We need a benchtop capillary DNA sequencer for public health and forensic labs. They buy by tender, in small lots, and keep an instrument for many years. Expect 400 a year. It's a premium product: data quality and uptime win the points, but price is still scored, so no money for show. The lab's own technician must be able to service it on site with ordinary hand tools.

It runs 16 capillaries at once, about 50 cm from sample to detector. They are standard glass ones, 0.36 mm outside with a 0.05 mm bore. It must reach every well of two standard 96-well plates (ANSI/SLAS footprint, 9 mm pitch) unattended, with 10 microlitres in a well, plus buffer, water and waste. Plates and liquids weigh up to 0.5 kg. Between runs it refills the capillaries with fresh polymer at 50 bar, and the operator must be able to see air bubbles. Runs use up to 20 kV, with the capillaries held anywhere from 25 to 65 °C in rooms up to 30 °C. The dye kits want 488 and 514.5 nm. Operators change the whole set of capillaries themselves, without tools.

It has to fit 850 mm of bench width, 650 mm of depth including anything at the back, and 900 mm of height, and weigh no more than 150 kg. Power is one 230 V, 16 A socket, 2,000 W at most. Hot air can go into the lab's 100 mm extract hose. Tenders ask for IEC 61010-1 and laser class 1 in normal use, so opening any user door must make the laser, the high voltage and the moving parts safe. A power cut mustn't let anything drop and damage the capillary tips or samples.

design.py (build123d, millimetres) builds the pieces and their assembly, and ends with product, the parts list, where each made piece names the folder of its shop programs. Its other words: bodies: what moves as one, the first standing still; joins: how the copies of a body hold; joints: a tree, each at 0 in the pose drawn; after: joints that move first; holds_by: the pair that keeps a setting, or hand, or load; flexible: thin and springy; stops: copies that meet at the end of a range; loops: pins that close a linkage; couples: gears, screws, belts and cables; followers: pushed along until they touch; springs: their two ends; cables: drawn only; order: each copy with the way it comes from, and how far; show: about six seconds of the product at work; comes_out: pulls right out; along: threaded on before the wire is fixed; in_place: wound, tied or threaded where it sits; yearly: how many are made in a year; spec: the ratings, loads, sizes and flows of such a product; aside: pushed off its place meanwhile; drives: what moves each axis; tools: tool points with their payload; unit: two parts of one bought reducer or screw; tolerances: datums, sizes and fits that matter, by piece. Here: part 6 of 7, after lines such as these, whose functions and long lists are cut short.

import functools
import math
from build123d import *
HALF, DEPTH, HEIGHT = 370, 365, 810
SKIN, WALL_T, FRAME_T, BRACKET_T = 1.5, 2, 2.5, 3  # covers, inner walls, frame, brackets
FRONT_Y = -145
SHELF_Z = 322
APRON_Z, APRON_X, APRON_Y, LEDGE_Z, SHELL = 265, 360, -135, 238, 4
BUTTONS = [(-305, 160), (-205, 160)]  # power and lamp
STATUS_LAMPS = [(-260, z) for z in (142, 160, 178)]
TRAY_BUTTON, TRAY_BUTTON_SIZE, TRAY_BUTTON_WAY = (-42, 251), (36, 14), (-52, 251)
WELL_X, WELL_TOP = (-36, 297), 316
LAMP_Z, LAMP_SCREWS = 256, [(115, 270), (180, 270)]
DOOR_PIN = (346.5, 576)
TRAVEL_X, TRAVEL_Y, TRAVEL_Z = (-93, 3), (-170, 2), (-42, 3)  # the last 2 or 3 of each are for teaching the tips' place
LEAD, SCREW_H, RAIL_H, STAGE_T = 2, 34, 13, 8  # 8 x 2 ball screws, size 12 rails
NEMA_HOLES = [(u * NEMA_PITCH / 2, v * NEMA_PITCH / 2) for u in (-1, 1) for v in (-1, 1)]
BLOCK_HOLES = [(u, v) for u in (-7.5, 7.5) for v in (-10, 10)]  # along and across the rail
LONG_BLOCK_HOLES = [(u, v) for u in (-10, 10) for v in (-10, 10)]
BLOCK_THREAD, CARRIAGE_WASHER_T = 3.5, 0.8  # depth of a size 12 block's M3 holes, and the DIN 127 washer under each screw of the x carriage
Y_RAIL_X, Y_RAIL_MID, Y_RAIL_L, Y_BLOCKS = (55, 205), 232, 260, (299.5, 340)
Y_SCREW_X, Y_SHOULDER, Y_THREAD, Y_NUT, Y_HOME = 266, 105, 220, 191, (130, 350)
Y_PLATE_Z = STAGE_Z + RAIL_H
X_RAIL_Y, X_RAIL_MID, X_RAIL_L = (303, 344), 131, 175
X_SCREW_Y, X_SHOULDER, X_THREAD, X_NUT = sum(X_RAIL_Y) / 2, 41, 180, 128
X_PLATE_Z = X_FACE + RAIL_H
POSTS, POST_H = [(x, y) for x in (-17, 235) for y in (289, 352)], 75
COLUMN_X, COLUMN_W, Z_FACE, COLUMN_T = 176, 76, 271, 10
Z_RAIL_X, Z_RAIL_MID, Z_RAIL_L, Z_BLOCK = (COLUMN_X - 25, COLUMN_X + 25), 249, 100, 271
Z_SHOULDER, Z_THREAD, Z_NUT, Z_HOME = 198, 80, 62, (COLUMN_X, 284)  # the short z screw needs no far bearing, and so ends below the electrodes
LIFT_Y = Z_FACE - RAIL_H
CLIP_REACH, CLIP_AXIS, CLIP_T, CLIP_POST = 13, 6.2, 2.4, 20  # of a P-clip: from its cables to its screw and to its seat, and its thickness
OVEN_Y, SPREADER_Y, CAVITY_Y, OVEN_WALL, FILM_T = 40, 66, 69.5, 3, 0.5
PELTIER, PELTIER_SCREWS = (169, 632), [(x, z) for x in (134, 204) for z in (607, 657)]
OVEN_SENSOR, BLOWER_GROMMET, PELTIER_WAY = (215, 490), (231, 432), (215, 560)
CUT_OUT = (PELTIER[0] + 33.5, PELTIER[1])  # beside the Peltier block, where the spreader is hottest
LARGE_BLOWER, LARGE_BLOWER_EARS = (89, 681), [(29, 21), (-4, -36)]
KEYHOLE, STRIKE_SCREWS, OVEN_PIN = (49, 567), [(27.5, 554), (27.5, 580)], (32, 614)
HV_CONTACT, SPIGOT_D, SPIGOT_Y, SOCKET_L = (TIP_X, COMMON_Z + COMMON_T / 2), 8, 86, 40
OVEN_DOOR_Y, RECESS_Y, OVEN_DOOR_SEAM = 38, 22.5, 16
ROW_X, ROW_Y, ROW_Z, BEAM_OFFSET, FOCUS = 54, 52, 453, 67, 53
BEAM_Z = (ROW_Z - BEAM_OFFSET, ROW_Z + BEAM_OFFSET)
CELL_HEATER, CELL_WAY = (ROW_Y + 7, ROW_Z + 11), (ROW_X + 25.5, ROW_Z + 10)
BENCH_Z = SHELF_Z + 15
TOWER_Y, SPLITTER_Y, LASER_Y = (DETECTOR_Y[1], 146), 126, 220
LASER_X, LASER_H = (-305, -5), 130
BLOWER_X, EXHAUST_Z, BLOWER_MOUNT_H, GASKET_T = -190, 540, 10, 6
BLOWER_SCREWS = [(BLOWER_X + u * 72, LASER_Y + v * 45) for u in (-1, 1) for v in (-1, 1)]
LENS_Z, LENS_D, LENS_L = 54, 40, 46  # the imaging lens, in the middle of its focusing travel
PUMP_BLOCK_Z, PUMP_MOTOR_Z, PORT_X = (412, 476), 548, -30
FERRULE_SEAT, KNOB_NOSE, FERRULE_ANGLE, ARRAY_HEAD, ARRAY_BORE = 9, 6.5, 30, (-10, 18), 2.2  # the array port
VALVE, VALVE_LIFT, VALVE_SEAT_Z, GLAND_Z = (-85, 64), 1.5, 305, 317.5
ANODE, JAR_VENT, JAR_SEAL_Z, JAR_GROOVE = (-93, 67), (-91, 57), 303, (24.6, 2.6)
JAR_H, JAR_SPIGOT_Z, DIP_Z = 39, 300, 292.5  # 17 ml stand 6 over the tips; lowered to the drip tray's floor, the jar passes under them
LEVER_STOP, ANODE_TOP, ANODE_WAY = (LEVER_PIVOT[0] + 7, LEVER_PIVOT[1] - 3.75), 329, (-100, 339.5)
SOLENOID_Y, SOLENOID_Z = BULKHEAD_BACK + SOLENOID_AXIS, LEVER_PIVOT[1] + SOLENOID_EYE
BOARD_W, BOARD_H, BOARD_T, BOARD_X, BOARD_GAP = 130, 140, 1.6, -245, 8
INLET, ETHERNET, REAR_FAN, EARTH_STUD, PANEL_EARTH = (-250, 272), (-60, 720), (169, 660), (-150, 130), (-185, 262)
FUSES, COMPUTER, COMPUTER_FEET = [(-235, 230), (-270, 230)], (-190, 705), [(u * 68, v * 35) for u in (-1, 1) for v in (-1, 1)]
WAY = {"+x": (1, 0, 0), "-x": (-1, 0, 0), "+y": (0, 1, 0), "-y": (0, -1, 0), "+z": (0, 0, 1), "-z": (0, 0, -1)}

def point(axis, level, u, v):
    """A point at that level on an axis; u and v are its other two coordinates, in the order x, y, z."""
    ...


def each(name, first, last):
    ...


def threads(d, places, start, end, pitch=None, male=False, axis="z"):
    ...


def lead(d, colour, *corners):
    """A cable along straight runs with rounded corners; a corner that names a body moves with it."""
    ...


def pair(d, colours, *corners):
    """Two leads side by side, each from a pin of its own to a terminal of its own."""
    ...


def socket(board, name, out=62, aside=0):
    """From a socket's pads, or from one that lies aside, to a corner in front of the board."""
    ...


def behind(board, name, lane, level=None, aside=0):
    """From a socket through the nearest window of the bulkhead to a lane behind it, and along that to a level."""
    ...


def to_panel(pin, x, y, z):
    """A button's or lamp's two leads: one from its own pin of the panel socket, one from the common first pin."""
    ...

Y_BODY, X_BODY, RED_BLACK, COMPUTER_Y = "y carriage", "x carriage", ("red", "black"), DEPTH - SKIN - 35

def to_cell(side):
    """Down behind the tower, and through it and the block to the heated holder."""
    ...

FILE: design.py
OVEN_LEADS = [
    lead(3, "red", *behind("power", "peltier", 120, 552, -2), (PELTIER_WAY[0] + 2, 120, 552), (PELTIER_WAY[0] + 2, 108, PELTIER_WAY[1]), (PELTIER_WAY[0] + 2, 86, PELTIER_WAY[1]), (CUT_OUT[0] + 6, 88, 592), (CUT_OUT[0] + 6, 88, CUT_OUT[1]), (CUT_OUT[0] + 5, CAVITY_Y + 10, CUT_OUT[1])),
    lead(3, "red", (CUT_OUT[0] - 4.5, CAVITY_Y + 10, CUT_OUT[1]), (CUT_OUT[0] - 4.5, 88, CUT_OUT[1]), (CUT_OUT[0] - 4.5, 86, 590), (182, 88, 575), (182, 99, 600), (182, 99, PELTIER[1] - 25)),
    lead(3, "black", *behind("power", "peltier", 125, 556, 2), (PELTIER_WAY[0] - 2, 125, 556), (PELTIER_WAY[0] - 2, 108, PELTIER_WAY[1] + 3), (PELTIER_WAY[0] - 2, 93, PELTIER_WAY[1] + 3), (191, 92, 580), (191, 99, 600), (191, 99, PELTIER[1] - 25)),
    *pair(1.2, RED_BLACK, *behind("power", "small blower", 112, 562), (BLOWER_GROMMET[0], 112, 562), (BLOWER_GROMMET[0], 112, BLOWER_GROMMET[1]), (BLOWER_GROMMET[0], 54, BLOWER_GROMMET[1]), (212, 54, 431), (196, 54, 427.5)),
    *pair(1.5, RED_BLACK, *behind("power", "large blower", 116, LARGE_BLOWER[1]), (LARGE_BLOWER[0], 116, LARGE_BLOWER[1]), (LARGE_BLOWER[0], SPREADER_Y, LARGE_BLOWER[1])),
    *pair(1.5, RED_BLACK, *behind("power", "sink fan", 122, 715), (PELTIER[0], 122, 715), (PELTIER[0], 156, 715), (PELTIER[0], 156, PELTIER[1] + 60)),
    *pair(1.5, RED_BLACK, *behind("power", "rear fan", 126, 745), (REAR_FAN[0], 126, 745), (REAR_FAN[0], 350, 745), (REAR_FAN[0], 350, REAR_FAN[1] + 60)),
    *pair(1.1, RED_BLACK, *behind("power", "heater", 128, 568), (0, 128, 568), *to_cell(1)),
    *pair(0.9, ("white", "white"), *behind("controller", "cell sensor", 122, 752), (CELL_WAY[0], 122, 752), *to_cell(-1)),
    *pair(1.2, ("white", "white"), *behind("controller", "oven sensor", 126, 758), (245, 126, 758), (245, 126, OVEN_SENSOR[1]), (OVEN_SENSOR[0], 126, OVEN_SENSOR[1]), (OVEN_SENSOR[0], SPREADER_Y + 8, OVEN_SENSOR[1])),
    # the door switches, in series
    lead(2, "yellow", *socket("power", "interlock", 45, -1.25), (-DOOR_PIN[0], 45, DOOR_PIN[1] - 2), (-DOOR_PIN[0], SKIN + 30, DOOR_PIN[1] - 2)),
    lead(2, "yellow", (-DOOR_PIN[0], SKIN + 30, DOOR_PIN[1] + 2), (-DOOR_PIN[0], 55, DOOR_PIN[1] + 2), (-295, 55, 590), (-295, 55, 605), (-295, 110, 605), (OVEN_PIN[0] - 2, 110, OVEN_PIN[1]), (OVEN_PIN[0] - 2, OVEN_Y + 30.5, OVEN_PIN[1])),
    lead(2, "yellow", (OVEN_PIN[0] + 2, OVEN_Y + 30.5, OVEN_PIN[1]), (OVEN_PIN[0] + 2, 110, OVEN_PIN[1]), (95, 110, 566), (280, 110, 566), (304.6, 120, 578), (304.6, 55, 578), (DOOR_PIN[0], 55, DOOR_PIN[1] + 2), (DOOR_PIN[0], SKIN + 30, DOOR_PIN[1] + 2)),
    lead(2, "yellow", *behind("power", "interlock", 132, 564, 1.25), (280, 132, 564), (307.4, 128, 578), (307.4, 48, 578), (DOOR_PIN[0], 48, DOOR_PIN[1] - 2), (DOOR_PIN[0], SKIN + 30, DOOR_PIN[1] - 2)),
]
OTHER_LEADS = [
    *pair(3.2, RED_BLACK, *socket("power", "supply", 40), (BOARD_X - 32, 40, 190), (-245, -20, 170), (-245, -20, 110)),
    *pair(2.5, RED_BLACK, *socket("power", "drives"), *socket("driver", "drives")[::-1]),
    lead(1, "grey", *socket("controller", "control", 70), *socket("power", "control", 70)[::-1]),
    lead(1, "grey", *socket("controller", "steps", 52), *socket("driver", "steps", 52)[::-1]),
    *pair(1.5, RED_BLACK, *behind("power", "contactor", 126, 215), (-128, 126, 215), (-128, 185, 215), (-128, 185, 135)),
    *pair(1.5, RED_BLACK, *behind("power", "valve", 115, 415), (VALVE[0], 115, 415), (VALVE[0], 115, SOLENOID_Z + 25)),
    *pair(1.5, RED_BLACK, *behind("power", "shutter", 128, 490), (7, 128, 490), (7, LASER_Y, 490), (7, LASER_Y, BEAM_Z[0] + 16)),
    *pair(1.5, RED_BLACK, *behind("power", "lamp", 116, 550), (308, 116, 550), (308, 116, LAMP_Z + 5), (308, 205, LAMP_Z + 5), (WELL_X[1] - 11, 205, LAMP_Z + 5), (WELL_X[1] - 11, 190, LAMP_Z + 4)),
    lead(4, "black", *behind("power", "high voltage", 130, 552), (255, 130, 552), (255, 200, 500), (255, 200, SHELF_Z + 45)),
    lead(4, "grey", *behind("controller", "voltage set", 130, 735), (270, 130, 735), (270, 200, 600), (270, 200, SHELF_Z + 45)),
    lead(5, "red", (200, 170, 352), (200, 135, 352), (HV_CONTACT[0], 135, HV_CONTACT[1]), (HV_CONTACT[0], CAVITY_Y + SOCKET_L, HV_CONTACT[1])),
    lead(1.6, "white", (*ANODE, ANODE_TOP), (*ANODE, ANODE_WAY[1]), point("y", 75, *ANODE_WAY), point("y", 112, *ANODE_WAY), (ANODE_WAY[0], 108, 319), (220, 108, 319), (220, 108, 350), (220, 170, 350)),
    lead(4, "black", *behind("power", "camera", 124, 575), (20, 124, 575), (40, 300, 575), (40, 300, ROW_Z + 42)),
    lead(3, "grey", *behind("controller", "trigger", 134, 728), (ROW_X, 134, 728), (ROW_X, 290, 650), (ROW_X, 290, ROW_Z + 42)),
    lead(5, "blue", (68, 310, ROW_Z + 42), (68, 310, 680), (COMPUTER[0] + 40, 300, 680), (COMPUTER[0] + 40, COMPUTER_Y, 680)),
    lead(5, "blue", (COMPUTER[0] + 40, COMPUTER_Y, ETHERNET[1]), (COMPUTER[0] + 40, 295, ETHERNET[1]), point("y", 295, *ETHERNET), point("y", DEPTH - 34, *ETHERNET)),
    *pair(1.5, RED_BLACK, *behind("power", "camera", 140, 680), (COMPUTER[0] - 40, 300, 680), (COMPUTER[0] - 40, COMPUTER_Y, 680)),
    lead(4, "grey", *behind("controller", "ethernet", 200), (COMPUTER[0] - 40, 290, 730), (COMPUTER[0] - 40, COMPUTER_Y, 730)),
    lead(4, "grey", *behind("controller", "laser", 126, 260), (-150, 180, 260), (-150, 270, 260), (-150, 270, 210)),
    *[wire for pin, (x, z) in enumerate(BUTTONS, 2) for wire in to_panel(pin, x, FRONT_Y + 28, z)],
    *to_panel(4, TRAY_BUTTON_WAY[0], APRON_Y + 7.8, TRAY_BUTTON_WAY[1]),
    *[wire for pin, (x, z) in enumerate(STATUS_LAMPS, 5) for wire in to_panel(pin, x, FRONT_Y + 16, z)],
]

TRAY_BODY = ["Z rail block-1", "Z rail block-2", "Lift plate-1", *each("Carriage screw", 17, 24), "Z ball nut-1", "Nut block-3", *each("Nut screw, thread lock", 9, 12), "Nut block screw, thread lock-5", "Nut block screw, thread lock-6", "Tray arm-1", "Tray-1", *each("Tray screw", 1, 4), "Reservoir-1", "Reservoir-2", "Reservoir septum-1", "Reservoir septum-2", "Reservoir-3", "Reservoir-4", "Reservoir septum-3", "Reservoir septum-4", "Plate base-1", "Plate base-2", "Well plate-1", "Well plate-2", "Plate septum-1", "Plate septum-2", "Plate retainer-1", "Plate retainer-2", "Arm dowel-1", "Arm dowel-2", *each("Arm screw", 5, 8)]

product = {
    "name": "Capillary DNA sequencer with three-axis autosampler",
    "yearly": 400,
    "pieces": {
        "Base plate": {"folder": "base_plate", "material": "mild steel S235", "finish": "#8e9092 paint"},
        "Plinth rail": {"folder": "plinth_rail", "material": "mild steel S235", "finish": "#8e9092 paint"},
        "Plinth side": {"folder": "plinth_side", "material": "mild steel S235", "finish": "#8e9092 paint"},
        "Foot": {"bought": "rubber foot 40 x 14 with M6 stud", "material": "rubber", "finish": "black rubber", "grams": 28, "threads": threads(6, [(0, 0)], 0, 8, male=True)},
        "Stage dowel": {"bought": "ISO2338 5x14"},
        "Stage base": {"folder": "stage_base", "material": "aluminium 6061-T6", "finish": "aluminium"},
        "Stage screw": {"bought": "ISO4762 M4x16"},
        "Rail dowel": {"bought": "ISO2338 3x8"},
        "Y rail": {"bought": "profile rail and carriage miniature 12, standard, 260 long, 2.84 kN", "material": "bearing steel", "finish": "ground steel", "grams": 169},
        "Rail screw": {"bought": "ISO4762 M3x10"},
        "Y rail block": {"bought": "profile rail and carriage miniature 12, standard, 260 long, 2.84 kN", "material": "bearing steel", "finish": "ground steel", "grams": 34, "threads": threads(3, BLOCK_HOLES, RAIL_H, RAIL_H - BLOCK_THREAD)},
        "Home sensor": {"bought": "reflective optical home sensor 5 V", "material": "PBT", "finish": "black plastic", "grams": 4},
        "Small stage screw": {"bought": "ISO4762 M3x12"},
        "Carriage washer": {"bought": "spring lock washer M3, DIN 127 B, 3.1 x 6.2 x 0.8", "material": "zinc steel", "finish": "zinc steel", "grams": 0.11},
        "Y carriage": {"folder": "y_carriage", "material": "aluminium 6061-T6", "finish": "aluminium"},
        "Carriage screw": {"bought": "ISO4762 M3x8"},
        "Y ball screw": {"bought": "ball screw and nut 8 x 2, thread 220 long, 1.3 kN", "material": "bearing steel", "finish": "bright steel", "grams": 92, "threads": threads(8, [(0, 0)], 0, Y_THREAD, pitch=LEAD, male=True) + threads(6, [(0, 0)], -30, -22, pitch=0.75, male=True)},
        "Y ball nut": {"bought": "ball screw and nut 8 x 2, thread 220 long, 1.3 kN", "material": "bearing steel", "finish": "grey steel", "grams": 19, "threads": threads(8, [(0, 0)], -2.5, 12, pitch=2)},
        "Nut block": {"folder": "nut_block", "material": "aluminium 6061-T6", "finish": "aluminium"},
        "Nut screw, thread lock": {"bought": "ISO4762 M3x10"},
        "Bearing inner ring": {"bought": "BEARING 696"},
        "Bearing outer ring": {"bought": "BEARING 696"},
        "Bearing spacer": {"folder": "bearing_spacer", "material": "stainless steel 303", "finish": "steel"},
        "Drive block": {"folder": "drive_block", "material": "aluminium 6061-T6", "finish": "aluminium"},
        "Bearing shim": {"bought": "shim ring 6 x 8.5 x 1", "material": "steel", "finish": "steel", "grams": 0.2},
        "Lock nut, thread lock": {"bought": "ISO4035 M6x0.75"},
        "Coupling": {"bought": "bellows coupling 16 x 21 with set screws, bores 4 and 5", "material": "aluminium", "finish": "aluminium", "grams": 9, "threads": threads(3, [(0, 3.5), (0, 17.5)], -2.5, -8, axis="y")},
        "Stage motor": {"bought": "hybrid stepper 42 x 40 on a NEMA 17 face, 24 V 1.2 A, 0.42 N m", "material": "laminated steel", "finish": "black paint", "grams": 272, "threads": threads(3, NEMA_HOLES, 0, -4.5)},
        "Stage motor rotor": {"bought": "hybrid stepper 42 x 40 on a NEMA 17 face, 24 V 1.2 A, 0.42 N m", "material": "stainless steel 303", "finish": "ground steel", "grams": 8},
        "Motor screw, thread lock": {"bought": "ISO4762 M3x10"},
        "Set screw, thread lock": {"bought": "ISO4026 M3x6"},
        "End block": {"folder": "end_block", "material": "aluminium 6061-T6", "finish": "aluminium"},
        "Buffer": {"bought": "adhesive rubber buffer 8 x 3", "material": "rubber", "finish": "black rubber", "grams": 0.2},
        "Block screw": {"bought": "ISO4762 M4x16"},
        "Nut block screw, thread lock": {"bought": "ISO4762 M3x14"},
        "X rail": {"bought": "profile rail and carriage miniature 12, standard, 175 long, 2.84 kN", "material": "bearing steel", "finish": "ground steel", "grams": 114},
        "X rail block": {"bought": "profile rail and carriage miniature 12, standard, 175 long, 2.84 kN", "material": "bearing steel", "finish": "ground steel", "grams": 34, "threads": threads(3, BLOCK_HOLES, RAIL_H, RAIL_H - BLOCK_THREAD)},
        "X carriage": {"folder": "x_carriage", "material": "aluminium 6063-T6", "finish": "aluminium"},
        "X ball screw": {"bought": "ball screw and nut 8 x 2, thread 180 long, 1.3 kN", "material": "bearing steel", "finish": "bright steel", "grams": 76, "threads": threads(8, [(0, 0)], 0, X_THREAD, pitch=LEAD, male=True) + threads(6, [(0, 0)], -30, -22, pitch=0.75, male=True)},
        "X ball nut": {"bought": "ball screw and nut 8 x 2, thread 180 long, 1.3 kN", "material": "bearing steel", "finish": "grey steel", "grams": 19, "threads": threads(8, [(0, 0)], -2.5, 12, pitch=2)},
        "Z column": {"folder": "z_column", "material": "aluminium 6061-T6", "finish": "aluminium"},
        "Column screw": {"bought": "ISO4762 M4x16"},
        "Z rail": {"bought": "profile rail and carriage miniature 12, long, 100 long, 3.72 kN", "material": "bearing steel", "finish": "ground steel", "grams": 65},
        "Z rail block": {"bought": "profile rail and carriage miniature 12, long, 100 long, 3.72 kN", "material": "bearing steel", "finish": "ground steel", "grams": 54, "threads": threads(3, LONG_BLOCK_HOLES, RAIL_H, RAIL_H - BLOCK_THREAD)},
        "Arm dowel": {"bought": "ISO2338 4x14"},
        "Lift plate": {"folder": "lift_plate", "material": "aluminium 6061-T6", "finish": "aluminium"},
        "Z ball screw": {"bought": "ball screw and nut 8 x 2, thread 80 long, 1.3 kN", "material": "bearing steel", "finish": "bright steel", "grams": 39, "threads": threads(8, [(0, 0)], 0, Z_THREAD, pitch=LEAD, male=True) + threads(6, [(0, 0)], -30, -22, pitch=0.75, male=True)},
        "Z ball nut": {"bought": "ball screw and nut 8 x 2, thread 80 long, 1.3 kN", "material": "bearing steel", "finish": "grey steel", "grams": 19, "threads": threads(8, [(0, 0)], -2.5, 12, pitch=2)},
        "Z stop": {"folder": "z_stop", "material": "aluminium 6061-T6", "finish": "aluminium"},
        "Cable clip": {"bought": "nylon P-clip 10 mm, 10 wide, M4, black", "material": "PA6", "finish": "black plastic", "grams": 0.85},
        "Panel screw": {"bought": "ISO7045 M4x8"},
        "Clip screw": {"bought": "ISO7045 M4x8"},
        "Clip nut": {"bought": "CLINCH M4"},
        "Cover post": {"bought": "hexagon standoff M4 x 75, male and female", "material": "brass", "finish": "nickel", "grams": 25, "threads": threads(4, [(0, 0)], 0, -6, male=True) + threads(4, [(0, 0)], POST_H, POST_H - 10)},
        "Stage cover": {"folder": "stage_cover", "material": "aluminium 5052-H32", "finish": "#b4b3b0 paint"},
        "Cable trough": {"folder": "cable_trough", "material": "aluminium 6063-T6", "finish": "aluminium"},
        "Trough screw": {"bought": "cross-recessed undercut countersunk screw M4 x 6", "material": "stainless steel", "finish": "steel", "grams": 0.8, "threads": threads(4, [(0, 0)], -1.2, -6, male=True)},
        "Clip post": {"bought": "hexagon standoff M4 x 20, male and female", "material": "brass", "finish": "nickel", "grams": 7, "threads": threads(4, [(0, 0)], 0, -8, male=True) + threads(4, [(0, 0)], CLIP_POST, CLIP_POST - 10)},
        "Well liner": {"folder": "well_liner", "material": "steel DC01", "finish": "#bdbdb4 paint"},
        "Small clinch nut": {"bought": "CLINCH M3"},
        "Left well wall": {"folder": "left_well_wall", "material": "steel DC01", "finish": "#b4b3b0 paint"},
        "Clinch nut": {"bought": "CLINCH M4"},
        "Right well wall": {"folder": "right_well_wall", "material": "steel DC01", "finish": "#b4b3b0 paint"},
        "Small screw": {"bought": "ISO7045 M3x6"},
        "Wire grommet": {"bought": "push-in rubber grommet 7", "material": "rubber", "finish": "black rubber", "grams": 0.2},
        "Lamp channel": {"folder": "lamp_channel", "material": "steel DC01", "finish": "#e6e7e3 paint"},
        "Lamp": {"bought": "LED light bar 24 V 2 W", "material": "PC", "finish": "white plastic", "grams": 10},
        "Frame screw": {"bought": "ISO4762 M4x8"},
        "Transformer": {"bought": "autotransformer 200 to 240 V in, 115 V out, 1500 VA, with thermal cut-out", "material": "steel", "finish": "dark grey paint", "grams": 9000},
        "Laser supply": {"bought": "argon laser power supply 115 V 1300 W with fan", "material": "steel", "finish": "aluminium", "grams": 4500},
        "Low voltage supply": {"bought": "enclosed power supply 24 V 350 W, 14.6 A, with fan", "material": "steel", "finish": "aluminium", "grams": 900},
        "Contactor": {"bought": "contactor 2 pole 230 V 25 A, coil 24 V", "material": "steel", "finish": "grey plastic", "grams": 350},
        "Toothed washer": {"bought": "toothed lock washer M4, DIN 6798 A, 4.3 x 8 x 0.5", "material": "zinc steel", "finish": "zinc steel", "grams": 0.14},
        "Earth tag": {"bought": "ring terminal M4, 2.5 mm2", "material": "copper", "finish": "tin", "grams": 0.35},
        "Earth lock washer": {"bought": "spring lock washer M4, DIN 127 B, 4.1 x 7.6 x 0.9", "material": "zinc steel", "finish": "zinc steel", "grams": 0.19},
        "Earth screw": {"bought": "ISO7045 M4x8"},
        "Bench leg": {"folder": "bench_leg", "material": "aluminium 6061-T6", "finish": "aluminium"},
        "Leg screw": {"bought": "ISO4762 M4x16"},
        "Left frame": {"folder": "left_frame", "material": "steel DC01", "finish": "zinc steel"},
        "Right frame": {"folder": "right_frame", "material": "steel DC01", "finish": "zinc steel"},
        "Shelf": {"folder": "shelf", "material": "steel DC01", "finish": "zinc steel"},
        "Loom grommet": {"bought": "push-in oblong rubber grommet 120 x 22", "material": "rubber", "finish": "black rubber", "grams": 3},
        "High voltage supply": {"bought": "high voltage module 24 V in, 0 to -20 kV 1 mA, with bleed resistor and current monitor", "material": "steel", "finish": "aluminium", "grams": 1200},
        "Optical base": {"folder": "optical_base", "material": "aluminium 6061-T6", "finish": "#17181b anodised"},
        "Beam tower": {"folder": "beam_tower", "material": "aluminium 6061-T6", "finish": "#17181b anodised"},
        "Long beam tube": {"folder": "long_beam_tube", "material": "aluminium 6061-T6", "finish": "#17181b anodised"},
        "Steering block": {"folder": "steering_block", "material": "aluminium 6061-T6", "finish": "#17181b anodised"},
        "Short beam tube": {"folder": "short_beam_tube", "material": "aluminium 6061-T6", "finish": "#17181b anodised"},
        "Tower screw": {"bought": "ISO4762 M4x18"},
        "Mirror holder": {"folder": "mirror_holder", "material": "aluminium 6061-T6", "finish": "#17181b anodised"},
        "Beam splitter": {"bought": "plate beam splitter 12.7 x 1, 50:50", "material": "glass", "finish": "clear", "grams": 0.3},
        "Holder screw": {"bought": "ISO4762 M3x8"},
        "Mirror mount": {"bought": "kinematic mirror mount 12.7, tip and tilt by two lockable M3 x 0.25 screws", "material": "aluminium", "finish": "#17181b anodised", "grams": 22},
        "Mirror": {"bought": "dielectric laser mirror 12.7 x 1", "material": "glass", "finish": "chrome", "grams": 0.3},
        "Shutter": {"bought": "laser safety shutter 24 V, spring closed", "material": "aluminium", "finish": "black paint", "grams": 90},
        "Bench screw": {"bought": "ISO4762 M4x20"},
        "Long bench screw": {"bought": "ISO4762 M4x25"},
        "Laser head": {"bought": "air-cooled argon-ion laser head, 488 and 514.5 nm, 25 mW", "material": "aluminium", "finish": "aluminium", "grams": 5500, "threads": threads(4, BLOWER_SCREWS, BENCH_Z + LASER_H, BENCH_Z + LASER_H - 8)},
        "Arm screw": {"bought": "ISO4762 M4x14"},
        "Blower mount": {"bought": "rubber vibration mount 15 x 10, M4 stud and M4 thread", "material": "rubber", "finish": "black rubber", "grams": 5, "threads": threads(4, [(0, 0)], 0, -7, male=True) + threads(4, [(0, 0)], BLOWER_MOUNT_H, BLOWER_MOUNT_H - 6)},
        "Duct gasket": {"bought": "self-adhesive silicone foam ring 85 x 105 x 6", "material": "foam", "finish": "#45464b rubber", "grams": 4},
        "Laser blower": {"bought": "centrifugal blower 230 V 80 W, 200 m3/h", "material": "steel", "finish": "black paint", "grams": 2400},
        "Bulkhead": {"folder": "bulkhead", "material": "steel DC01", "finish": "#e6e7e3 paint"},
        "Clinch stud": {"bought": "STUD M4x10"},
        "Board standoff": {"bought": "STANDOFF M3x10"},
        "Cable grommet": {"bought": "push-in rubber grommet 14", "material": "rubber", "finish": "black rubber", "grams": 0.6},
        "Wire saddle": {"bought": "self-adhesive nylon wire saddle 56 x 34", "material": "PA6", "finish": "white plastic", "grams": 4},
        "Pump block": {"folder": "pump_block", "material": "acrylic", "finish": "clear", "threads": threads(10, [(ROW_Y, ROW_Z)], PORT_X, PORT_X - FERRULE_SEAT + 1.5, axis="x")},
        "Piston seal": {"bought": "hydraulic rod seal 6 x 12 x 4, polyurethane u-cup, 400 bar", "material": "TPU", "finish": "white plastic", "grams": 0.33},
        "Trap ring": {"folder": "trap_ring", "material": "acetal (POM)", "finish": "white plastic"},
        "Trap seal": {"bought": "ORING 15x1.5"},
        "Check valve": {"bought": "PEEK check valve cartridge M10 x 1", "material": "PEEK", "finish": "#d9cdb4 plastic", "grams": 2, "threads": threads(10, [(0, 0)], 0, -10.5, pitch=1, male=True)},
        "Luer plug": {"bought": "PEEK port plug M6", "material": "PEEK", "finish": "#e6dcc4 plastic", "grams": 0.7, "threads": threads(6, [(0, 0)], 0, -6, male=True)},
        "Pressure sensor": {"bought": "pressure sensor 0 to 100 bar, 5 V, M6 with flat PEEK nose", "material": "stainless steel", "finish": "steel", "grams": 12, "threads": threads(6, [(0, 0)], 0, -6, male=True)},
        "Upper tube fitting": {"bought": "flat-bottom tube fitting M6 for 3.2 tube, with lock ring, 170 bar, black", "material": "PEEK", "finish": "black plastic", "grams": 0.7, "threads": threads(6, [(0, 0)], 0, -6, male=True)},
        "Pump frame": {"folder": "pump_frame", "material": "aluminium 6061-T6", "finish": "aluminium"},
        "Pump block screw": {"bought": "ISO4762 M3x16"},
        "Piston carrier": {"folder": "piston_carrier", "material": "aluminium 6061-T6", "finish": "aluminium"},
        "Piston": {"bought": "polished sapphire rod 6 x 48", "material": "sapphire", "finish": "clear", "grams": 5.4},
        "Guide pin": {"bought": "ISO2338 5x40"},
        "Pump nut": {"bought": "lead screw stepper motor 17 x 34 with 1000-line encoder, Tr8 x 2, 36 long, 24 V 1 A, 0.26 N m", "material": "brass", "finish": "brass", "grams": 12, "threads": threads(8, [(0, 0)], -11.5, 3.5, pitch=2)},
        "Pump motor": {"bought": "lead screw stepper motor 17 x 34 with 1000-line encoder, Tr8 x 2, 36 long, 24 V 1 A, 0.26 N m", "material": "laminated steel", "finish": "black paint", "grams": 250},
        "Pump lead screw": {"bought": "lead screw stepper motor 17 x 34 with 1000-line encoder, Tr8 x 2, 36 long, 24 V 1 A, 0.26 N m", "material": "stainless steel 303", "finish": "steel", "grams": 25, "threads": threads(8, [(0, 0)], 0, 33, pitch=2, male=True)},
        "Pump motor screw, thread lock": {"bought": "ISO4762 M3x40"},
        "Pump sensor, thread lock": {"bought": "inductive home sensor M8 x 1 x 35, 5 V", "material": "stainless steel", "finish": "steel", "grams": 8, "threads": threads(8, [(0, 0)], 0, 35, male=True)},
        "Wall screw, thread lock": {"bought": "ISO4762 M4x12"},
        "Valve mount": {"folder": "valve_mount", "material": "acetal (POM)", "finish": "white plastic"},
        "Lower block": {"folder": "lower_block", "material": "acrylic", "finish": "clear", "threads": threads(6, [VALVE], DIP_Z + 0.5, VALVE_SEAT_Z - 2)},
        "Block washer": {"bought": "NYLON M4"},
        "Lower block screw": {"bought": "ISO4762 M4x45"},
        "Valve seal": {"bought": "ORING 3x1.8"},
        "Seal washer": {"bought": "large washer ISO7093 M3, 9 x 0.8, stainless A4", "material": "stainless steel", "finish": "steel", "grams": 0.35},
        "Valve gland": {"bought": "hollow lock screw M10 x 1 x 8 with dog point, stainless A4", "material": "stainless steel", "finish": "steel", "grams": 3, "threads": threads(10, [(0, 0)], 2.5, 8, pitch=1, male=True)},
        "Valve spring": {"folder": "valve_spring", "material": "stainless steel 304", "finish": "steel"},
        "Valve pin": {"folder": "valve_pin", "material": "stainless steel 303", "finish": "steel"},
        "Valve lever": {"folder": "valve_lever", "material": "aluminium 6061-T6", "finish": "#17181b anodised"},
        "Valve adjuster, thread lock": {"bought": "ISO4026 M3x6", "finish": "stainless steel"},
        "Lever pivot": {"bought": "grooved pin ISO 8740 2.5 x 20, stainless A2", "material": "stainless steel", "finish": "steel", "grams": 0.8},
        "Lever stop": {"bought": "grooved pin ISO 8740 2.5 x 20, stainless A2", "material": "stainless steel", "finish": "steel", "grams": 0.8},
        "Lower tube fitting": {"bought": "flat-bottom tube fitting M6 for 3.2 tube, with lock ring, 170 bar, natural", "material": "PEEK", "finish": "#a8948a plastic", "grams": 0.8, "threads": threads(6, [(0, 0)], 0, -6, male=True)},
        "Anode": {"bought": "platinum wire electrode in a PEEK sleeve", "material": "platinum", "finish": "steel", "grams": 0.6},
        "Dip tube": {"folder": "dip_tube", "material": "acetal (POM)", "finish": "white plastic", "threads": threads(6, [(0, 0)], 0, VALVE_SEAT_Z - DIP_Z - 3.5, male=True)},
        "Jar seal": {"bought": "ORING 24x2"},
        "Anode jar": {"folder": "anode_jar", "material": "PC", "finish": "clear"},

        "Pump deck": {"folder": "pump_deck", "material": "steel DC01", "finish": "#e6e7e3 paint"},
        "Large drip tray": {"folder": "large_drip_tray", "material": "PP", "finish": "#f1f0ea plastic"},
        "Bottle clip": {"folder": "bottle_clip", "material": "acetal (POM)", "finish": "white plastic"},
        "Guide holder": {"folder": "guide_holder", "material": "acetal (POM)", "finish": "#d6d3b8 plastic"},
        "Array guide": {"folder": "array_guide", "material": "acetal (POM)", "finish": "black plastic"},
        "Guide screw": {"bought": "ISO4762 M4x50"},
        "Mount screw": {"bought": "ISO4762 M4x10"},
        "Valve solenoid": {"bought": "pull solenoid 24 V, 8 W continuous, frame 50 x 36 x 31 with feet, 15 N at 2 mm, 30 N at 0.4 mm", "material": "zinc steel", "finish": "zinc steel", "grams": 215},
        "Solenoid plunger": {"bought": "pull solenoid 24 V, 8 W continuous, frame 50 x 36 x 31 with feet, 15 N at 2 mm, 30 N at 0.4 mm", "material": "nickel-plated steel", "finish": "steel", "grams": 44},
        "Solenoid nut": {"bought": "ISO10511 M4"},
        "Plunger pin": {"bought": "slotted spring pin ISO 8752 2.5 x 12, heavy duty, 4.38 kN", "material": "spring steel", "finish": "oiled spring steel", "grams": 0.274, "flexible": True},
        "Oven body": {"folder": "oven_body", "material": "ABS V0", "finish": "#d6d3b8 plastic"},
        "Door switch": {"bought": "plunger interlock switch M12 x 1 x 30, 24 V 3 A", "material": "PBT", "finish": "black plastic", "grams": 5, "threads": threads(12, [(0, 0)], 0, 26, male=True)},
        "Switch plunger": {"bought": "plunger interlock switch M12 x 1 x 30, 24 V 3 A", "material": "acetal", "finish": "black plastic", "grams": 0.4},
        "Heat spreader": {"folder": "heat_spreader", "material": "aluminium 5052-H32", "finish": "aluminium"},
        "Spreader film": {"folder": "spreader_film", "material": "PC V0", "finish": "#e9eaf0 plastic"},
        "Peltier block": {"folder": "peltier_block", "material": "aluminium 6061-T6", "finish": "aluminium"},
        "Thermal cut-out": {"bought": "bimetal thermal cut-out 80 C, 24 V 10 A", "material": "bakelite", "finish": "black plastic", "grams": 4},
        "Oven insulation": {"folder": "oven_insulation", "material": "foam", "finish": "#d8d4c0 foam"},
        "Oven thermistor": {"bought": "NTC air thermistor 10k in a push-in silicone bush", "material": "silicone", "finish": "white plastic", "grams": 1},
        "Blower grommet": {"bought": "push-in rubber grommet 8", "material": "rubber", "finish": "black rubber", "grams": 0.4},
        "Small blower": {"bought": "radial blower fan 50 x 20, 24 V 2 W", "material": "PBT", "finish": "#25282c plastic", "grams": 35},
        "Large blower": {"bought": "radial blower fan 60 x 20, 24 V 3 W", "material": "PBT", "finish": "#15171a plastic", "grams": 50},
        "Blower screw": {"bought": "ISO4762 M3x20", "finish": "blackened steel"},
        "Fan cover post": {"folder": "fan_cover_post", "material": "ABS V0", "finish": "#dfe0d6 plastic"},
        "Post screw": {"bought": "ISO7045 M3x8"},
        "Exit plate": {"folder": "exit_plate", "material": "copper", "finish": "#b5705f copper"},
        "Air guide": {"folder": "air_guide", "material": "acrylic", "finish": "#e8e4d8 plastic"},
        "Guide buffer": {"bought": "adhesive rubber block 8 x 4 x 20", "material": "rubber", "finish": "black rubber", "grams": 0.7},
        "Strike plate": {"folder": "strike_plate", "material": "stainless steel 304", "finish": "steel"},
        "Small sunk screw": {"bought": "cross-recessed undercut countersunk screw M3 x 10", "material": "stainless steel", "finish": "steel", "grams": 0.7, "threads": threads(3, [(0, 0)], -1.2, -10, male=True)},
        "Peltier module": {"bought": "Peltier module 50 x 50, 24 V 120 W", "material": "ceramic", "finish": "white ceramic", "grams": 45},
        "Peltier washer": {"bought": "ISO7089 M4", "finish": "blackened steel"},
        "Peltier spring": {"bought": "disc spring stack, six DIN 2093 A 8 x 4.2 x 0.4 in three nested pairs, 3 high, 420 N at 2.55", "material": "spring steel", "finish": "blackened steel", "grams": 0.7},
        "Heat sink": {"folder": "heat_sink", "material": "aluminium 6063-T6", "finish": "aluminium"},
        "Peltier screw": {"bought": "ISO7045 M4x45", "finish": "blackened steel"},  # the sink has an earth lead, and these earth the spreader
        "Fan cover": {"folder": "fan_cover", "material": "ABS V0", "finish": "#dfe0d6 plastic"},
        "Fan post": {"bought": "hexagon standoff M4 x 42, male and female", "material": "brass", "finish": "nickel", "grams": 14, "threads": threads(4, [(0, 0)], 0, -5, male=True) + threads(4, [(0, 0)], 42, 32)},
        "Fan": {"bought": "axial fan 120 x 120 x 25, 24 V 5 W", "material": "PBT", "finish": "black plastic", "grams": 160},
        "Fan screw": {"bought": "ISO7045 M4x30"},
        "Upper bracket": {"folder": "upper_bracket", "material": "steel DC01", "finish": "#8b8a7a paint"},
        "Lower bracket": {"folder": "lower_bracket", "material": "steel DC01", "finish": "#8b8a7a paint"},
        "Oven door": {"folder": "oven_door", "material": "ABS V0", "finish": "#d6d3b8 plastic", "threads": threads(4, [OVEN_PIN], OVEN_DOOR_Y, OVEN_DOOR_Y - 10, axis="y")},
        "Hinge rod": {"folder": "hinge_rod", "material": "stainless steel 303", "finish": "steel"},
        "Hinge washer": {"bought": "nylon washer 6.4 x 12 x 0.9", "material": "PA6", "finish": "white plastic", "grams": 0.1},
        "Door insulation": {"folder": "door_insulation", "material": "foam", "finish": "#d8d4c0 foam"},
        "Oven door cover": {"folder": "oven_door_cover", "material": "ABS V0", "finish": "#d6d3b8 plastic"},
        "Door screw": {"bought": "TAPPING 2.9x13"},
        "Door panel": {"folder": "door_panel", "material": "PC V0", "finish": "#eeedf0 plastic"},
        "Door pad": {"folder": "door_pad", "material": "foam", "finish": "#f2f1f4 foam"},
        "Exit shield": {"folder": "exit_shield", "material": "copper", "finish": "#b5705f copper"},
        "Oven gasket": {"folder": "oven_gasket", "material": "foam", "finish": "#45464b rubber"},
        "Oven pin": {"bought": "ISO4026 M4x16"},  # set to work the switch, and locked by its nut
        "Oven pin nut": {"bought": "ISO4035 M4"},
        "Lock bush": {"folder": "lock_bush", "material": "acetal (POM)", "finish": "black plastic"},
        "Lock spindle": {"folder": "lock_spindle", "material": "aluminium 6061-T6", "finish": "#17181b anodised"},
        "Lock pin": {"bought": "ISO2338 4x30"},
        "Lock washer": {"bought": "wave spring washer 10 x 16 x 0.3, 1.2 high, 100 N at 0.8", "material": "spring steel", "finish": "steel", "grams": 0.28},
        "Lock knob": {"bought": "bar knob 40 for a 10 shaft, with set screw", "material": "PA6", "finish": "black plastic", "grams": 10, "threads": threads(3, [(0, 5)], 5, 13, axis="y")},
        "Sunk screw": {"bought": "cross-recessed undercut countersunk screw M4 x 8", "material": "stainless steel", "finish": "steel", "grams": 1.0, "threads": threads(4, [(0, 0)], -1.2, -8, male=True)},
        "Detection block": {"folder": "detection_block", "material": "aluminium 6061-T6", "finish": "#17181b anodised"},
        "Focusing lens": {"bought": "plano-convex lens 10, f 50", "material": "glass", "finish": "clear", "grams": 0.4},
        "Bore plug": {"bought": "black plastic bore plug 10", "material": "PA6", "finish": "black plastic", "grams": 0.3},
        "Collection lens": {"bought": "mounted collection lens 36 x 34, f 50", "material": "glass", "finish": "#17181b anodised", "grams": 85},
        "Detector dowel": {"bought": "ISO2338 4x14"},
        "Cell insulator": {"folder": "cell_insulator", "material": "phenolic laminate", "finish": "#6b4423 plastic"},
        "Cell holder": {"folder": "cell_holder", "material": "aluminium 6061-T6", "finish": "#17181b anodised"},
        "Cell holder screw": {"bought": "ISO4762 M3x18"},
        "Cell heater": {"bought": "cartridge heater 4 x 30, 24 V 15 W, with thermistor and thermal fuse", "material": "stainless steel", "finish": "steel", "grams": 2.5},
        "Lower detector cover": {"folder": "lower_detector_cover", "material": "PC V0", "finish": "#17181b plastic"},
        "Upper detector cover": {"folder": "upper_detector_cover", "material": "aluminium 5052-H32", "finish": "#17181b anodised"},
        "Detector screw": {"bought": "cross-recessed undercut countersunk screw M3 x 6", "material": "stainless steel", "finish": "blackened steel", "grams": 0.4, "threads": threads(3, [(0, 0)], -1.2, -6, male=True)},
        "Hinge strip": {"folder": "hinge_strip", "material": "stainless steel 304", "finish": "#8f8c86 steel"},
        "Window cell": {"bought": "grooved fused silica window cell 26 x 26", "material": "glass", "finish": "clear", "grams": 3.7},
        "Cell door": {"folder": "cell_door", "material": "aluminium 6061-T6", "finish": "#17181b anodised"},
        "Cell pad": {"folder": "cell_pad", "material": "foam", "finish": "black rubber"},
        "Cell hinge pin": {"bought": "ISO2338 2.5x18"},
        "Cell screw": {"bought": "slotted thumb screw M3 x 10, with collar, head 12 x 7.5", "material": "steel", "finish": "blackened steel", "grams": 4, "threads": threads(3, [(0, 0)], 0, -10, male=True)},
        "Detection block screw": {"bought": "ISO4762 M4x45"},
        "Spectrograph barrel": {"folder": "spectrograph_barrel", "material": "aluminium 6061-T6", "finish": "#17181b anodised"},
        "Notch filter": {"bought": "laser notch filter 32 x 3", "material": "glass", "finish": "clear", "grams": 6},
        "Grating": {"bought": "transmission grating on a prism, in a cell 36 x 24 with a flat", "material": "glass", "finish": "clear", "grams": 55},
        "Imaging lens": {"bought": "mounted imaging lens 40 x 46, f 50, with an M3 thread for a focusing pin", "material": "glass", "finish": "clear", "grams": 130, "threads": threads(3, [(0, LENS_L / 2)], -LENS_D / 2, 4.5 - LENS_D / 2, axis="y")},
        "Focus washer": {"bought": "ISO7089 M3"},
        "Focus screw": {"bought": "ISO4762 M3x8"},
        "Barrel screw": {"bought": "ISO4762 M4x12"},
        "Camera": {"bought": "cooled CCD camera 24 V 20 W", "material": "aluminium", "finish": "black paint", "grams": 900, "threads": threads(3, [(0, -6)], 24, 30, axis="x") + threads(3, [(0, -6)], -24, -30, axis="x")},
        "Array head": {"folder": "array_head", "material": "stainless steel 316", "finish": "steel"},
        "Head potting": {"bought": "epoxy for fused silica, 0.1 ml", "material": "epoxy", "finish": "#b07a1e plastic", "grams": 0.07},
        "Ferrule": {"bought": "coned PEEK ferrule for 3.2 tube, flat-bottom, 60 degrees", "material": "PEEK", "finish": "#b9a48f plastic", "grams": 0.15},
        "Array knob": {"folder": "array_knob", "material": "acetal (POM)", "finish": "#a08d7c plastic", "threads": threads(10, [(0, 0)], -KNOB_NOSE, 0, pitch=1, male=True)},
        "Comb": {"folder": "comb", "material": "PC", "finish": "#d9d2c4 plastic"},
        "High voltage contact": {"bought": "recessed high voltage socket M16 x 1 x 40 with spring pin, 30 kV", "material": "PTFE", "finish": "white plastic", "grams": 15, "threads": threads(16, [(0, 0)], 0, 20, male=True)},
        "Contact seal": {"bought": "silicone sleeve 7.3 x 11 x 15", "material": "silicone", "finish": "white rubber", "grams": 0.85},
        "Header contact": {"folder": "header_contact", "material": "brass C360", "finish": "brass"},
        "Load header": {"folder": "load_header", "material": "PC V0", "finish": "black plastic"},
        "Common plate": {"folder": "common_plate", "material": "phosphor bronze", "finish": "bronze"},
        "Electrode": {"folder": "electrode", "material": "stainless steel 304", "finish": "steel"},
        "Potting": {"bought": "epoxy potting compound, 20 kV/mm", "material": "epoxy", "finish": "black plastic", "grams": 16},
        "Header latch": {"bought": "push latch fastener 5 with a collar of 6, black nylon", "material": "PA6", "finish": "black plastic", "grams": 0.6},
        "Tray arm": {"folder": "tray_arm", "material": "aluminium 6061-T6", "finish": "aluminium"},
        "Tray": {"folder": "tray", "material": "ABS", "finish": "#dcd8cc plastic"},
        "Tray screw": {"bought": "cross-recessed pan head screw M3 x 8, nylon", "material": "PA6", "finish": "white plastic", "grams": 0.1, "threads": threads(3, [(0, 0)], 0, -8, male=True)},  # steel heads would lie 18 under the live buffer
        "Reservoir": {"folder": "reservoir", "material": "PC", "finish": "clear"},
        "Reservoir septum": {"folder": "reservoir_septum", "material": "silicone", "finish": "#77787c rubber"},
        "Plate base": {"folder": "plate_base", "material": "ABS", "finish": "black plastic"},
        "Well plate": {"bought": "96-well PCR plate, low profile, full skirt with cut corner, ANSI/SLAS footprint", "material": "PP", "finish": "clear", "grams": 25},
        "Plate septum": {"bought": "96-well septum mat", "material": "silicone", "finish": "#77787c rubber", "grams": 14},
        "Plate retainer": {"folder": "plate_retainer", "material": "PC", "finish": "#e4e4e0 plastic"},
        "Drip bracket": {"folder": "drip_bracket", "material": "steel DC01", "finish": "#e6e7e3 paint"},
        "Small drip tray": {"folder": "small_drip_tray", "material": "PP", "finish": "#f1eedd plastic"},
        "Port plug": {"folder": "port_plug", "material": "PPSU", "finish": "#b07a1e plastic"},
        "Pump cover": {"folder": "pump_cover", "material": "steel DC01", "finish": "#dddedb paint"},
        "Pump cover top": {"folder": "pump_cover_top", "material": "steel DC01", "finish": "#dddedb paint"},
        "Driver board": {"folder": "driver_board", "material": "FR4", "finish": "green"},
        "Power board": {"folder": "power_board", "material": "FR4", "finish": "green"},
        "Controller board": {"folder": "controller_board", "material": "FR4", "finish": "green"},
        "Right cover": {"folder": "right_cover", "material": "steel DC01", "finish": "#e6e7e3 paint"},
        "Top beam": {"folder": "top_beam", "material": "steel DC01", "finish": "zinc steel"},
        "Switch nut": {"bought": "thin panel nut M12x1, hexagon 17, 4 thick, brass", "material": "brass", "finish": "nickel", "grams": 4.95, "threads": threads(12, [(0, 0)], 0, 4, pitch=1)},
        "Rear panel": {"folder": "rear_panel", "material": "steel DC01", "finish": "#b4b3b0 paint"},
        "Panel nut": {"bought": "ISO4032 M4"},
        "Exhaust box": {"folder": "exhaust_box", "material": "steel DC01", "finish": "#b4b3b0 paint"},
        "Exhaust floor": {"folder": "exhaust_floor", "material": "steel DC01", "finish": "#b4b3b0 paint"},
        "Exhaust flange": {"folder": "exhaust_flange", "material": "steel DC01", "finish": "#b4b3b0 paint"},
        "Exhaust duct": {"folder": "exhaust_duct", "material": "mild steel S235", "finish": "#b4b3b0 paint"},
        "Mains inlet": {"bought": "IEC C20 inlet 250 V 16 A with line filter and two-pole breaker switch", "material": "PA6", "finish": "black plastic", "grams": 220},
        "Ethernet port": {"bought": "panel RJ45 feed-through socket, shielded", "material": "steel", "finish": "nickel", "grams": 20},
        "Transformer fuse": {"bought": "snap-in panel fuse holder 5 x 20 with fuse T8A, 250 V", "material": "PBT", "finish": "black plastic", "grams": 8},
        "Blower fuse": {"bought": "snap-in panel fuse holder 5 x 20 with fuse T0.63A, 250 V", "material": "PBT", "finish": "black plastic", "grams": 8},
        "Computer": {"bought": "fanless embedded computer 24 V 10 W, with two Ethernet ports and a serial port", "material": "aluminium", "finish": "black paint", "grams": 450},
        "Left cheek": {"folder": "left_cheek", "material": "steel DC01", "finish": "#b4b3b0 paint"},
        "Right cheek": {"folder": "right_cheek", "material": "steel DC01", "finish": "#b4b3b0 paint"},
        "Top cover": {"folder": "top_cover", "material": "steel DC01", "finish": "#b4b3b0 paint"},
        "Catch plate": {"folder": "catch_plate", "material": "stainless steel 430", "finish": "#77766f steel"},
        "Left cover": {"folder": "left_cover", "material": "steel DC01", "finish": "#e6e7e3 paint"},
        "Access plug": {"bought": "snap-in hole plug 25, grey", "material": "PA6", "finish": "#a5a6a0 plastic", "grams": 2},
        "Front cover": {"folder": "front_cover", "material": "steel DC01", "finish": "#b4b3b0 paint"},
        "Push button": {"bought": "snap-in push button 19, 24 V", "material": "PC", "finish": "#3a4f8f plastic", "grams": 12},
        "Status lamp": {"bought": "snap-in LED lamp 8, 5 V", "material": "PC", "finish": "#49a35a plastic", "grams": 2},
        "Apron": {"folder": "apron", "material": "ABS", "finish": "#b5b4a9 plastic"},
        "Small insert": {"bought": "INSERT M3x4"},
        "Tray button": {"bought": "self-adhesive domed membrane push button 36 x 14, 24 V", "material": "PC", "finish": "#2b4a9b plastic", "grams": 1.3},
        "Hinge body": {"bought": "concealed link hinge 13 x 60, 180 degrees", "material": "zinc", "finish": "#6d6f70 steel", "grams": 35},
        "Hinge arm": {"bought": "concealed link hinge 13 x 60, 180 degrees", "material": "zinc", "finish": "#8b8d8e steel", "grams": 35},
        "Left door": {"folder": "left_door", "material": "ABS", "finish": "#b1b0ad plastic"},
        "Pump window": {"folder": "pump_window", "material": "acrylic", "finish": "#b5541c plastic"},
        "Insert": {"bought": "INSERT M4x6"},
        "Hinge plate": {"folder": "hinge_plate", "material": "stainless steel 304", "finish": "#8a8578 steel"},
        "Hinge screw": {"bought": "cross-recessed undercut countersunk screw M4 x 10", "material": "stainless steel", "finish": "steel", "grams": 1.2, "threads": threads(4, [(0, 0)], -1.2, -10, male=True)},
        "Door pin": {"bought": "ISO2338 4x28"},
        "Door magnet": {"bought": "MAGNET 12x3"},
        "Right door": {"folder": "right_door", "material": "ABS", "finish": "#b1b0ad plastic"},
        "Door window": {"folder": "door_window", "material": "acrylic", "finish": "#141a33 plastic"},
        "Window frame": {"folder": "window_frame", "material": "stainless steel 304", "finish": "#6f6c62 steel"},
        "Window screw": {"bought": "TAPPING 2.9x13"},
    },
    "bodies": {
        "frame": ["Base plate-1"],
        "y carriage": [*each("Y rail block", 1, 4), "Y carriage-1", "Rail dowel-3", "Rail dowel-4", *each("Carriage screw", 1, 16), "Y ball nut-1", "Nut block-1", *each("Nut screw, thread lock", 1, 4), "Nut block screw, thread lock-1", "Nut block screw, thread lock-2", "X rail-1", "X rail-2", *each("Rail screw", 23, 36), "Home sensor-2", "Small stage screw-2", "Bearing outer ring-4", "Drive block-2", "Bearing outer ring-5", "Stage motor-2", *each("Motor screw, thread lock", 5, 8), "Bearing outer ring-6", "End block-2", "Buffer-3", "Buffer-4", *each("Block screw", 7, 12), "Cable clip-1", "Panel screw-1", *each("Cover post", 1, 4), "Stage cover-1", *each("Clip nut", 1, 4), *each("Panel screw", 2, 5), "Cable trough-1", "Trough screw-1", "Trough screw-2", "Cable grommet-7", "Cable clip-5", "Clip screw-3"],
        "y screw": ["Y ball screw-1", "Bearing inner ring-1", "Bearing spacer-1", "Bearing inner ring-2", "Bearing shim-1", "Lock nut, thread lock-1", "Coupling-1", "Stage motor rotor-1", "Set screw, thread lock-1", "Set screw, thread lock-2", "Bearing inner ring-3"],
        "x carriage": [*each("X rail block", 1, 4), "X carriage-1", *each("Carriage washer", 1, 16), *each("Small stage screw", 3, 18), "X ball nut-1", "Nut block-2", *each("Nut screw, thread lock", 5, 8), "Nut block screw, thread lock-3", "Nut block screw, thread lock-4", "Z column-1", "Rail dowel-5", "Rail dowel-6", "Clip post-1", "Cable clip-3", "Cable clip-4", "Clip screw-1", "Clip screw-2", *each("Column screw", 1, 4), "Z rail-1", "Z rail-2", *each("Rail screw", 37, 44), "Home sensor-3", "Small stage screw-19", "Bearing outer ring-7", "Drive block-3", "Bearing outer ring-8", "Stage motor-3", *each("Motor screw, thread lock", 9, 12), "Z stop-1", "Buffer-5", "Buffer-6", *each("Block screw", 13, 18)],
        "x screw": ["X ball screw-1", "Bearing inner ring-4", "Bearing spacer-2", "Bearing inner ring-5", "Bearing shim-2", "Lock nut, thread lock-2", "Coupling-2", "Stage motor rotor-2", "Set screw, thread lock-3", "Set screw, thread lock-4", "Bearing inner ring-6"],
        "tray": TRAY_BODY,
        "z screw": ["Z ball screw-1", "Bearing inner ring-7", "Bearing spacer-3", "Bearing inner ring-8", "Bearing shim-3", "Lock nut, thread lock-3", "Coupling-3", "Stage motor rotor-3", "Set screw, thread lock-5", "Set screw, thread lock-6"],
        "piston": ["Piston carrier-1", "Piston-1", "Guide pin-1", "Pump nut-1", "Nut screw, thread lock-13", "Nut screw, thread lock-14"],
        "pump screw": ["Pump lead screw-1"],
        "valve pin": ["Valve pin-1"],
        "valve lever": ["Valve lever-1", "Valve adjuster, thread lock-1"],
        "valve plunger": ["Solenoid plunger-1", "Plunger pin-1"],
        "oven switch": ["Switch plunger-1"],
        "oven door": ["Oven door-1", "Door insulation-1", "Oven door cover-1", *each("Door screw", 1, 3), "Door panel-1", "Door pad-1", "Exit shield-1", "Oven gasket-1", "Oven pin-1", "Oven pin nut-1", "Lock bush-1"],
        "oven lock": ["Lock spindle-1", "Lock pin-1", "Lock washer-1", "Lock knob-1", "Set screw, thread lock-7"],
        "cell door": ["Cell door-1", "Cell pad-1", "Cell pad-2"],
        "cell screw": ["Cell screw-1"],
        "left switch": ["Switch plunger-2"],
        "right switch": ["Switch plunger-3"],
        "left door": ["Hinge arm-1", "Hinge arm-2", "Left door-1", *each("Insert", 1, 4), "Hinge plate-1", "Hinge plate-2", *each("Hinge screw", 1, 4), "Door pin-1", "Door magnet-1", "Pump window-1", *each("Hinge screw", 5, 8)],
        "right door": ["Hinge arm-3", "Hinge arm-4", "Right door-1", *each("Insert", 5, 8), "Hinge plate-3", "Hinge plate-4", *each("Hinge screw", 9, 12), "Door pin-2", "Door magnet-2", "Door window-1", "Window frame-1", *each("Window screw", 1, 2), *each("Hinge screw", 13, 16)],
    },
    "joins": [
        ["Plinth rail-1", "Base plate-1", "weld"], ["Plinth rail-2", "Base plate-1", "weld"],
        ["Plinth side-1", "Base plate-1", "weld"], ["Plinth side-2", "Base plate-1", "weld"],
        ["Stage dowel-1", "Base plate-1", "press"], ["Stage dowel-2", "Base plate-1", "press"],
        ["Rail dowel-1", "Stage base-1", "press"], ["Rail dowel-2", "Stage base-1", "press"],
        ["Rail dowel-3", "Y carriage-1", "press"], ["Rail dowel-4", "Y carriage-1", "press"],
        ["Rail dowel-5", "Z column-1", "press"], ["Rail dowel-6", "Z column-1", "press"],
        ["Arm dowel-1", "Lift plate-1", "press"], ["Arm dowel-2", "Lift plate-1", "press"],
        *[[copy, "Stage cover-1", "press"] for copy in each("Clip nut", 1, 4)],
        ["Cable grommet-7", "Stage cover-1", "press"],  # a grommet's second lip catches behind the sheet
        ["Buffer-1", "Drive block-1", "glue"],
        ["Buffer-2", "End block-1", "glue"],
        ["Bearing inner ring-3", "Y ball screw-1", "press"],  # the fixed pair's inner rings slide on, and the lock nut clamps them
        ["Bearing outer ring-1", "Drive block-1", "press"],
        ["Bearing outer ring-2", "Drive block-1", "press"],
        ["Buffer-3", "Drive block-2", "glue"],
        ["Buffer-4", "End block-2", "glue"],
        ["Bearing inner ring-6", "X ball screw-1", "press"],
        ["Bearing outer ring-4", "Drive block-2", "press"],
        ["Bearing outer ring-5", "Drive block-2", "press"],
        ["Buffer-5", "Drive block-3", "glue"],
        ["Buffer-6", "Z stop-1", "glue"],
        ["Bearing outer ring-7", "Drive block-3", "press"],
        ["Bearing outer ring-8", "Drive block-3", "press"],
        *[[copy, "Well liner-1", "press"] for copy in each("Small clinch nut", 1, 4)],
        ["Clinch nut-1", "Left well wall-1", "press"],
        ["Small clinch nut-5", "Right well wall-1", "press"], ["Small clinch nut-6", "Right well wall-1", "press"],
        ["Wire grommet-1", "Right well wall-1", "press"],  # a grommet's second lip catches behind the sheet
        ["Lamp-1", "Lamp channel-1", "glue"],
        *[[copy, "Left frame-1", "press"] for copy in each("Clinch nut", 2, 15)],
        *[[copy, "Right frame-1", "press"] for copy in each("Clinch nut", 16, 29)],
        *[[copy, "Shelf-1", "press"] for copy in each("Clinch nut", 30, 41)],
        ["Loom grommet-1", "Shelf-1", "press"],  # a grommet's second lip catches behind the sheet
        ["Long beam tube-1", "Beam tower-1", "glue"],
        ["Short beam tube-1", "Steering block-1", "glue"],
        ["Beam splitter-1", "Mirror holder-1", "glue"],
        ["Mirror-1", "Mirror mount-1", "glue"],
        ["Mirror-2", "Mirror mount-2", "glue"],
        ["Duct gasket-1", "Laser head-1", "glue"],
        *[[copy, "Bulkhead-1", "glue"] for copy in each("Wire saddle", 1, 6)],
        *[[copy, "Bulkhead-1", "press"] for copy in each("Clinch nut", 42, 48)],
        *[[copy, "Bulkhead-1", "press"] for copy in each("Clinch nut", 49, 60)],
        *[[copy, "Bulkhead-1", "press"] for copy in each("Small clinch nut", 7, 14)],
        ["Clinch stud-1", "Bulkhead-1", "press"], ["Clinch stud-2", "Bulkhead-1", "press"],
        *[[copy, "Bulkhead-1", "press"] for copy in each("Loom grommet", 2, 6)],  # a grommet's second lip catches behind the sheet
        *[[copy, "Bulkhead-1", "press"] for copy in each("Board standoff", 1, 12)],
        *[[copy, "Bulkhead-1", "press"] for copy in each("Cable grommet", 1, 6)],  # a grommet's second lip catches behind the sheet
        *[[copy, "Bulkhead-1", "press"] for copy in each("Wire grommet", 2, 6)],  # a grommet's second lip catches behind the sheet
        ["Piston seal-1", "Pump block-1", "press"],  # its outer lip grips the groove
        ["Piston seal-2", "Trap ring-1", "press"],  # its outer lip grips the groove
        ["Piston-1", "Piston carrier-1", "glue"],
        ["Guide pin-1", "Piston carrier-1", "press"],
        ["Lever pivot-1", "Valve mount-1", "press"], ["Lever stop-1", "Valve mount-1", "press"],
        ["Anode-1", "Lower block-1", "glue"],
        ["Anode jar-1", "Jar seal-1", "press"],  # pushed on by hand over the O-ring
        ["Large drip tray-1", "Pump deck-1", "rests"],
        ["Plunger pin-1", "Solenoid plunger-1", "press"],
        ["Spreader film-1", "Heat spreader-1", "glue"],
        ["Peltier block-1", "Heat spreader-1", "glue"],  # thermal adhesive
        ["Thermal cut-out-1", "Heat spreader-1", "glue"],
        ["Heat spreader-1", "Oven body-1", "glue"],  # a silicone bead, which takes up their different growth
        ["Oven insulation-1", "Oven body-1", "glue"],
        ["Oven thermistor-1", "Heat spreader-1", "press"],  # a grommet's second lip catches behind the sheet
        ["Blower grommet-1", "Heat spreader-1", "press"],  # a grommet's second lip catches behind the sheet
        ["Exit plate-1", "Oven body-1", "glue"],
        ["Air guide-1", "Spreader film-1", "glue"],
        ["Guide buffer-1", "Spreader film-1", "glue"],
        ["Peltier module-1", "Peltier block-1", "glue"],  # laid in thermal paste, and clamped by the Peltier screws
        ["Door insulation-1", "Oven door-1", "glue"],
        ["Door panel-1", "Oven door-1", "glue"],
        ["Door pad-1", "Door panel-1", "glue"],
        ["Exit shield-1", "Door panel-1", "glue"],
        ["Oven gasket-1", "Oven door-1", "glue"],
        ["Fan cover post-1", "Fan cover-1", "glue"],
        ["Lock bush-1", "Oven door-1", "press"],
        ["Lock pin-1", "Lock spindle-1", "press"],
        ["Focusing lens-1", "Detection block-1", "glue"], ["Focusing lens-2", "Detection block-1", "glue"],
        ["Bore plug-1", "Detection block-1", "glue"], ["Bore plug-2", "Detection block-1", "glue"],
        ["Mirror-3", "Mirror holder-2", "glue"],
        ["Mirror-4", "Mirror holder-3", "glue"],
        ["Collection lens-1", "Detection block-1", "glue"],
        ["Detector dowel-1", "Detection block-1", "press"], ["Detector dowel-2", "Detection block-1", "press"],
        ["Cell heater-1", "Cell holder-1", "glue"],  # set in thermal silicone
        ["Hinge strip-1", "Detection block-1", "glue"],
        ["Cell pad-1", "Cell door-1", "glue"], ["Cell pad-2", "Cell door-1", "glue"],
        ["Cell hinge pin-1", "Detection block-1", "press"], ["Cell hinge pin-2", "Detection block-1", "press"],
        ["Notch filter-1", "Spectrograph barrel-1", "glue"],
        ["Grating-1", "Spectrograph barrel-1", "glue"],
        ["Head potting-1", "Array head-1", "glue"],
        ["Ferrule-1", "Array head-1", "crimp"],  # the knob's cone closes it on the head
        *[[copy, "Heat spreader-1", "snap"] for copy in each("Comb", 1, 4)],
        *[[copy, "Common plate-1", "solder"] for copy in each("Electrode", 1, 16)],
        ["Contact seal-1", "High voltage contact-1", "press"],
        ["Header contact-1", "Common plate-1", "solder"],
        ["Header contact-1", "Load header-1", "glue"],
        ["Potting-1", "Load header-1", "glue"],
        ["Common plate-1", "Load header-1", "glue"],
        ["Header latch-1", "Oven body-1", "snap"], ["Header latch-2", "Oven body-1", "snap"],
        ["Reservoir-1", "Tray-1", "snap"], ["Reservoir-2", "Tray-1", "snap"],
        ["Reservoir septum-1", "Reservoir-1", "press"], ["Reservoir septum-2", "Reservoir-2", "press"],
        ["Reservoir-3", "Tray-1", "snap"], ["Reservoir-4", "Tray-1", "snap"],
        ["Reservoir septum-3", "Reservoir-3", "press"], ["Reservoir septum-4", "Reservoir-4", "press"],
        ["Plate base-1", "Tray-1", "snap"], ["Plate base-2", "Tray-1", "snap"],
        ["Plate septum-1", "Well plate-1", "press"], ["Plate septum-2", "Well plate-2", "press"],
        ["Plate retainer-1", "Plate base-1", "snap"],
        ["Plate retainer-2", "Plate base-2", "snap"],
        ["Small drip tray-1", "Drip bracket-1", "rests"],
        ["Port plug-1", "Small drip tray-1", "rests"],
        ["Pump cover top-1", "Pump cover-1", "weld"],
        *[[copy, "Top beam-1", "press"] for copy in each("Clinch nut", 61, 68)],
        *[[copy, "Rear panel-1", "press"] for copy in each("Small clinch nut", 15, 22)],
        *[[copy, "Rear panel-1", "press"] for copy in each("Clinch stud", 3, 7)],
        ["Transformer fuse-1", "Rear panel-1", "snap"], ["Blower fuse-1", "Rear panel-1", "snap"],
        ["Exhaust floor-1", "Exhaust box-1", "weld"], ["Exhaust flange-1", "Exhaust box-1", "weld"],
        ["Exhaust duct-1", "Exhaust flange-1", "weld"],
        ["Access plug-1", "Left cover-1", "snap"], ["Access plug-2", "Left cover-1", "snap"],
        ["Push button-1", "Front cover-1", "snap"], ["Push button-2", "Front cover-1", "snap"],
        *[[copy, "Front cover-1", "snap"] for copy in each("Status lamp", 1, 3)],
        *[[copy, "Apron-1", "press"] for copy in each("Small insert", 1, 4)],  # set in hot
        ["Tray button-1", "Apron-1", "glue"],
        *[[copy, "Left door-1", "press"] for copy in each("Insert", 1, 4)],  # set in hot
        ["Door pin-1", "Left door-1", "glue"],
        ["Door magnet-1", "Left door-1", "glue"],
        ["Pump window-1", "Left door-1", "glue"],
        *[[copy, "Right door-1", "press"] for copy in each("Insert", 5, 8)],  # set in hot
        ["Door pin-2", "Right door-1", "glue"],
        ["Door magnet-2", "Right door-1", "glue"],
    ],
    "joints": [
        # The controller moves x and y only with the tray lowered, and gives the last 20 of y only at x = 0. It brings each plate
        # out beside the electrodes for loading: the right one at x = 0, y = -170, the left one at x = -93, y = -150.
        {"name": "tray y", "type": "slide", "on": "frame", "moves": "y carriage", "at": [Y_RAIL_X[1], Y_BLOCKS[0], Y_PLATE_Z], "axis": WAY["+y"], "range": TRAVEL_Y, "after": {"tray z": TRAVEL_Z[0]}},
        {"name": "tray x", "type": "slide", "on": "y carriage", "moves": "x carriage", "at": [COLUMN_X, X_RAIL_Y[0], X_PLATE_Z], "axis": WAY["+x"], "range": TRAVEL_X, "after": {"tray z": TRAVEL_Z[0]}},
        {"name": "tray z", "type": "slide", "on": "x carriage", "moves": "tray", "at": [Z_RAIL_X[0], LIFT_Y, Z_BLOCK], "axis": WAY["+z"], "range": TRAVEL_Z},
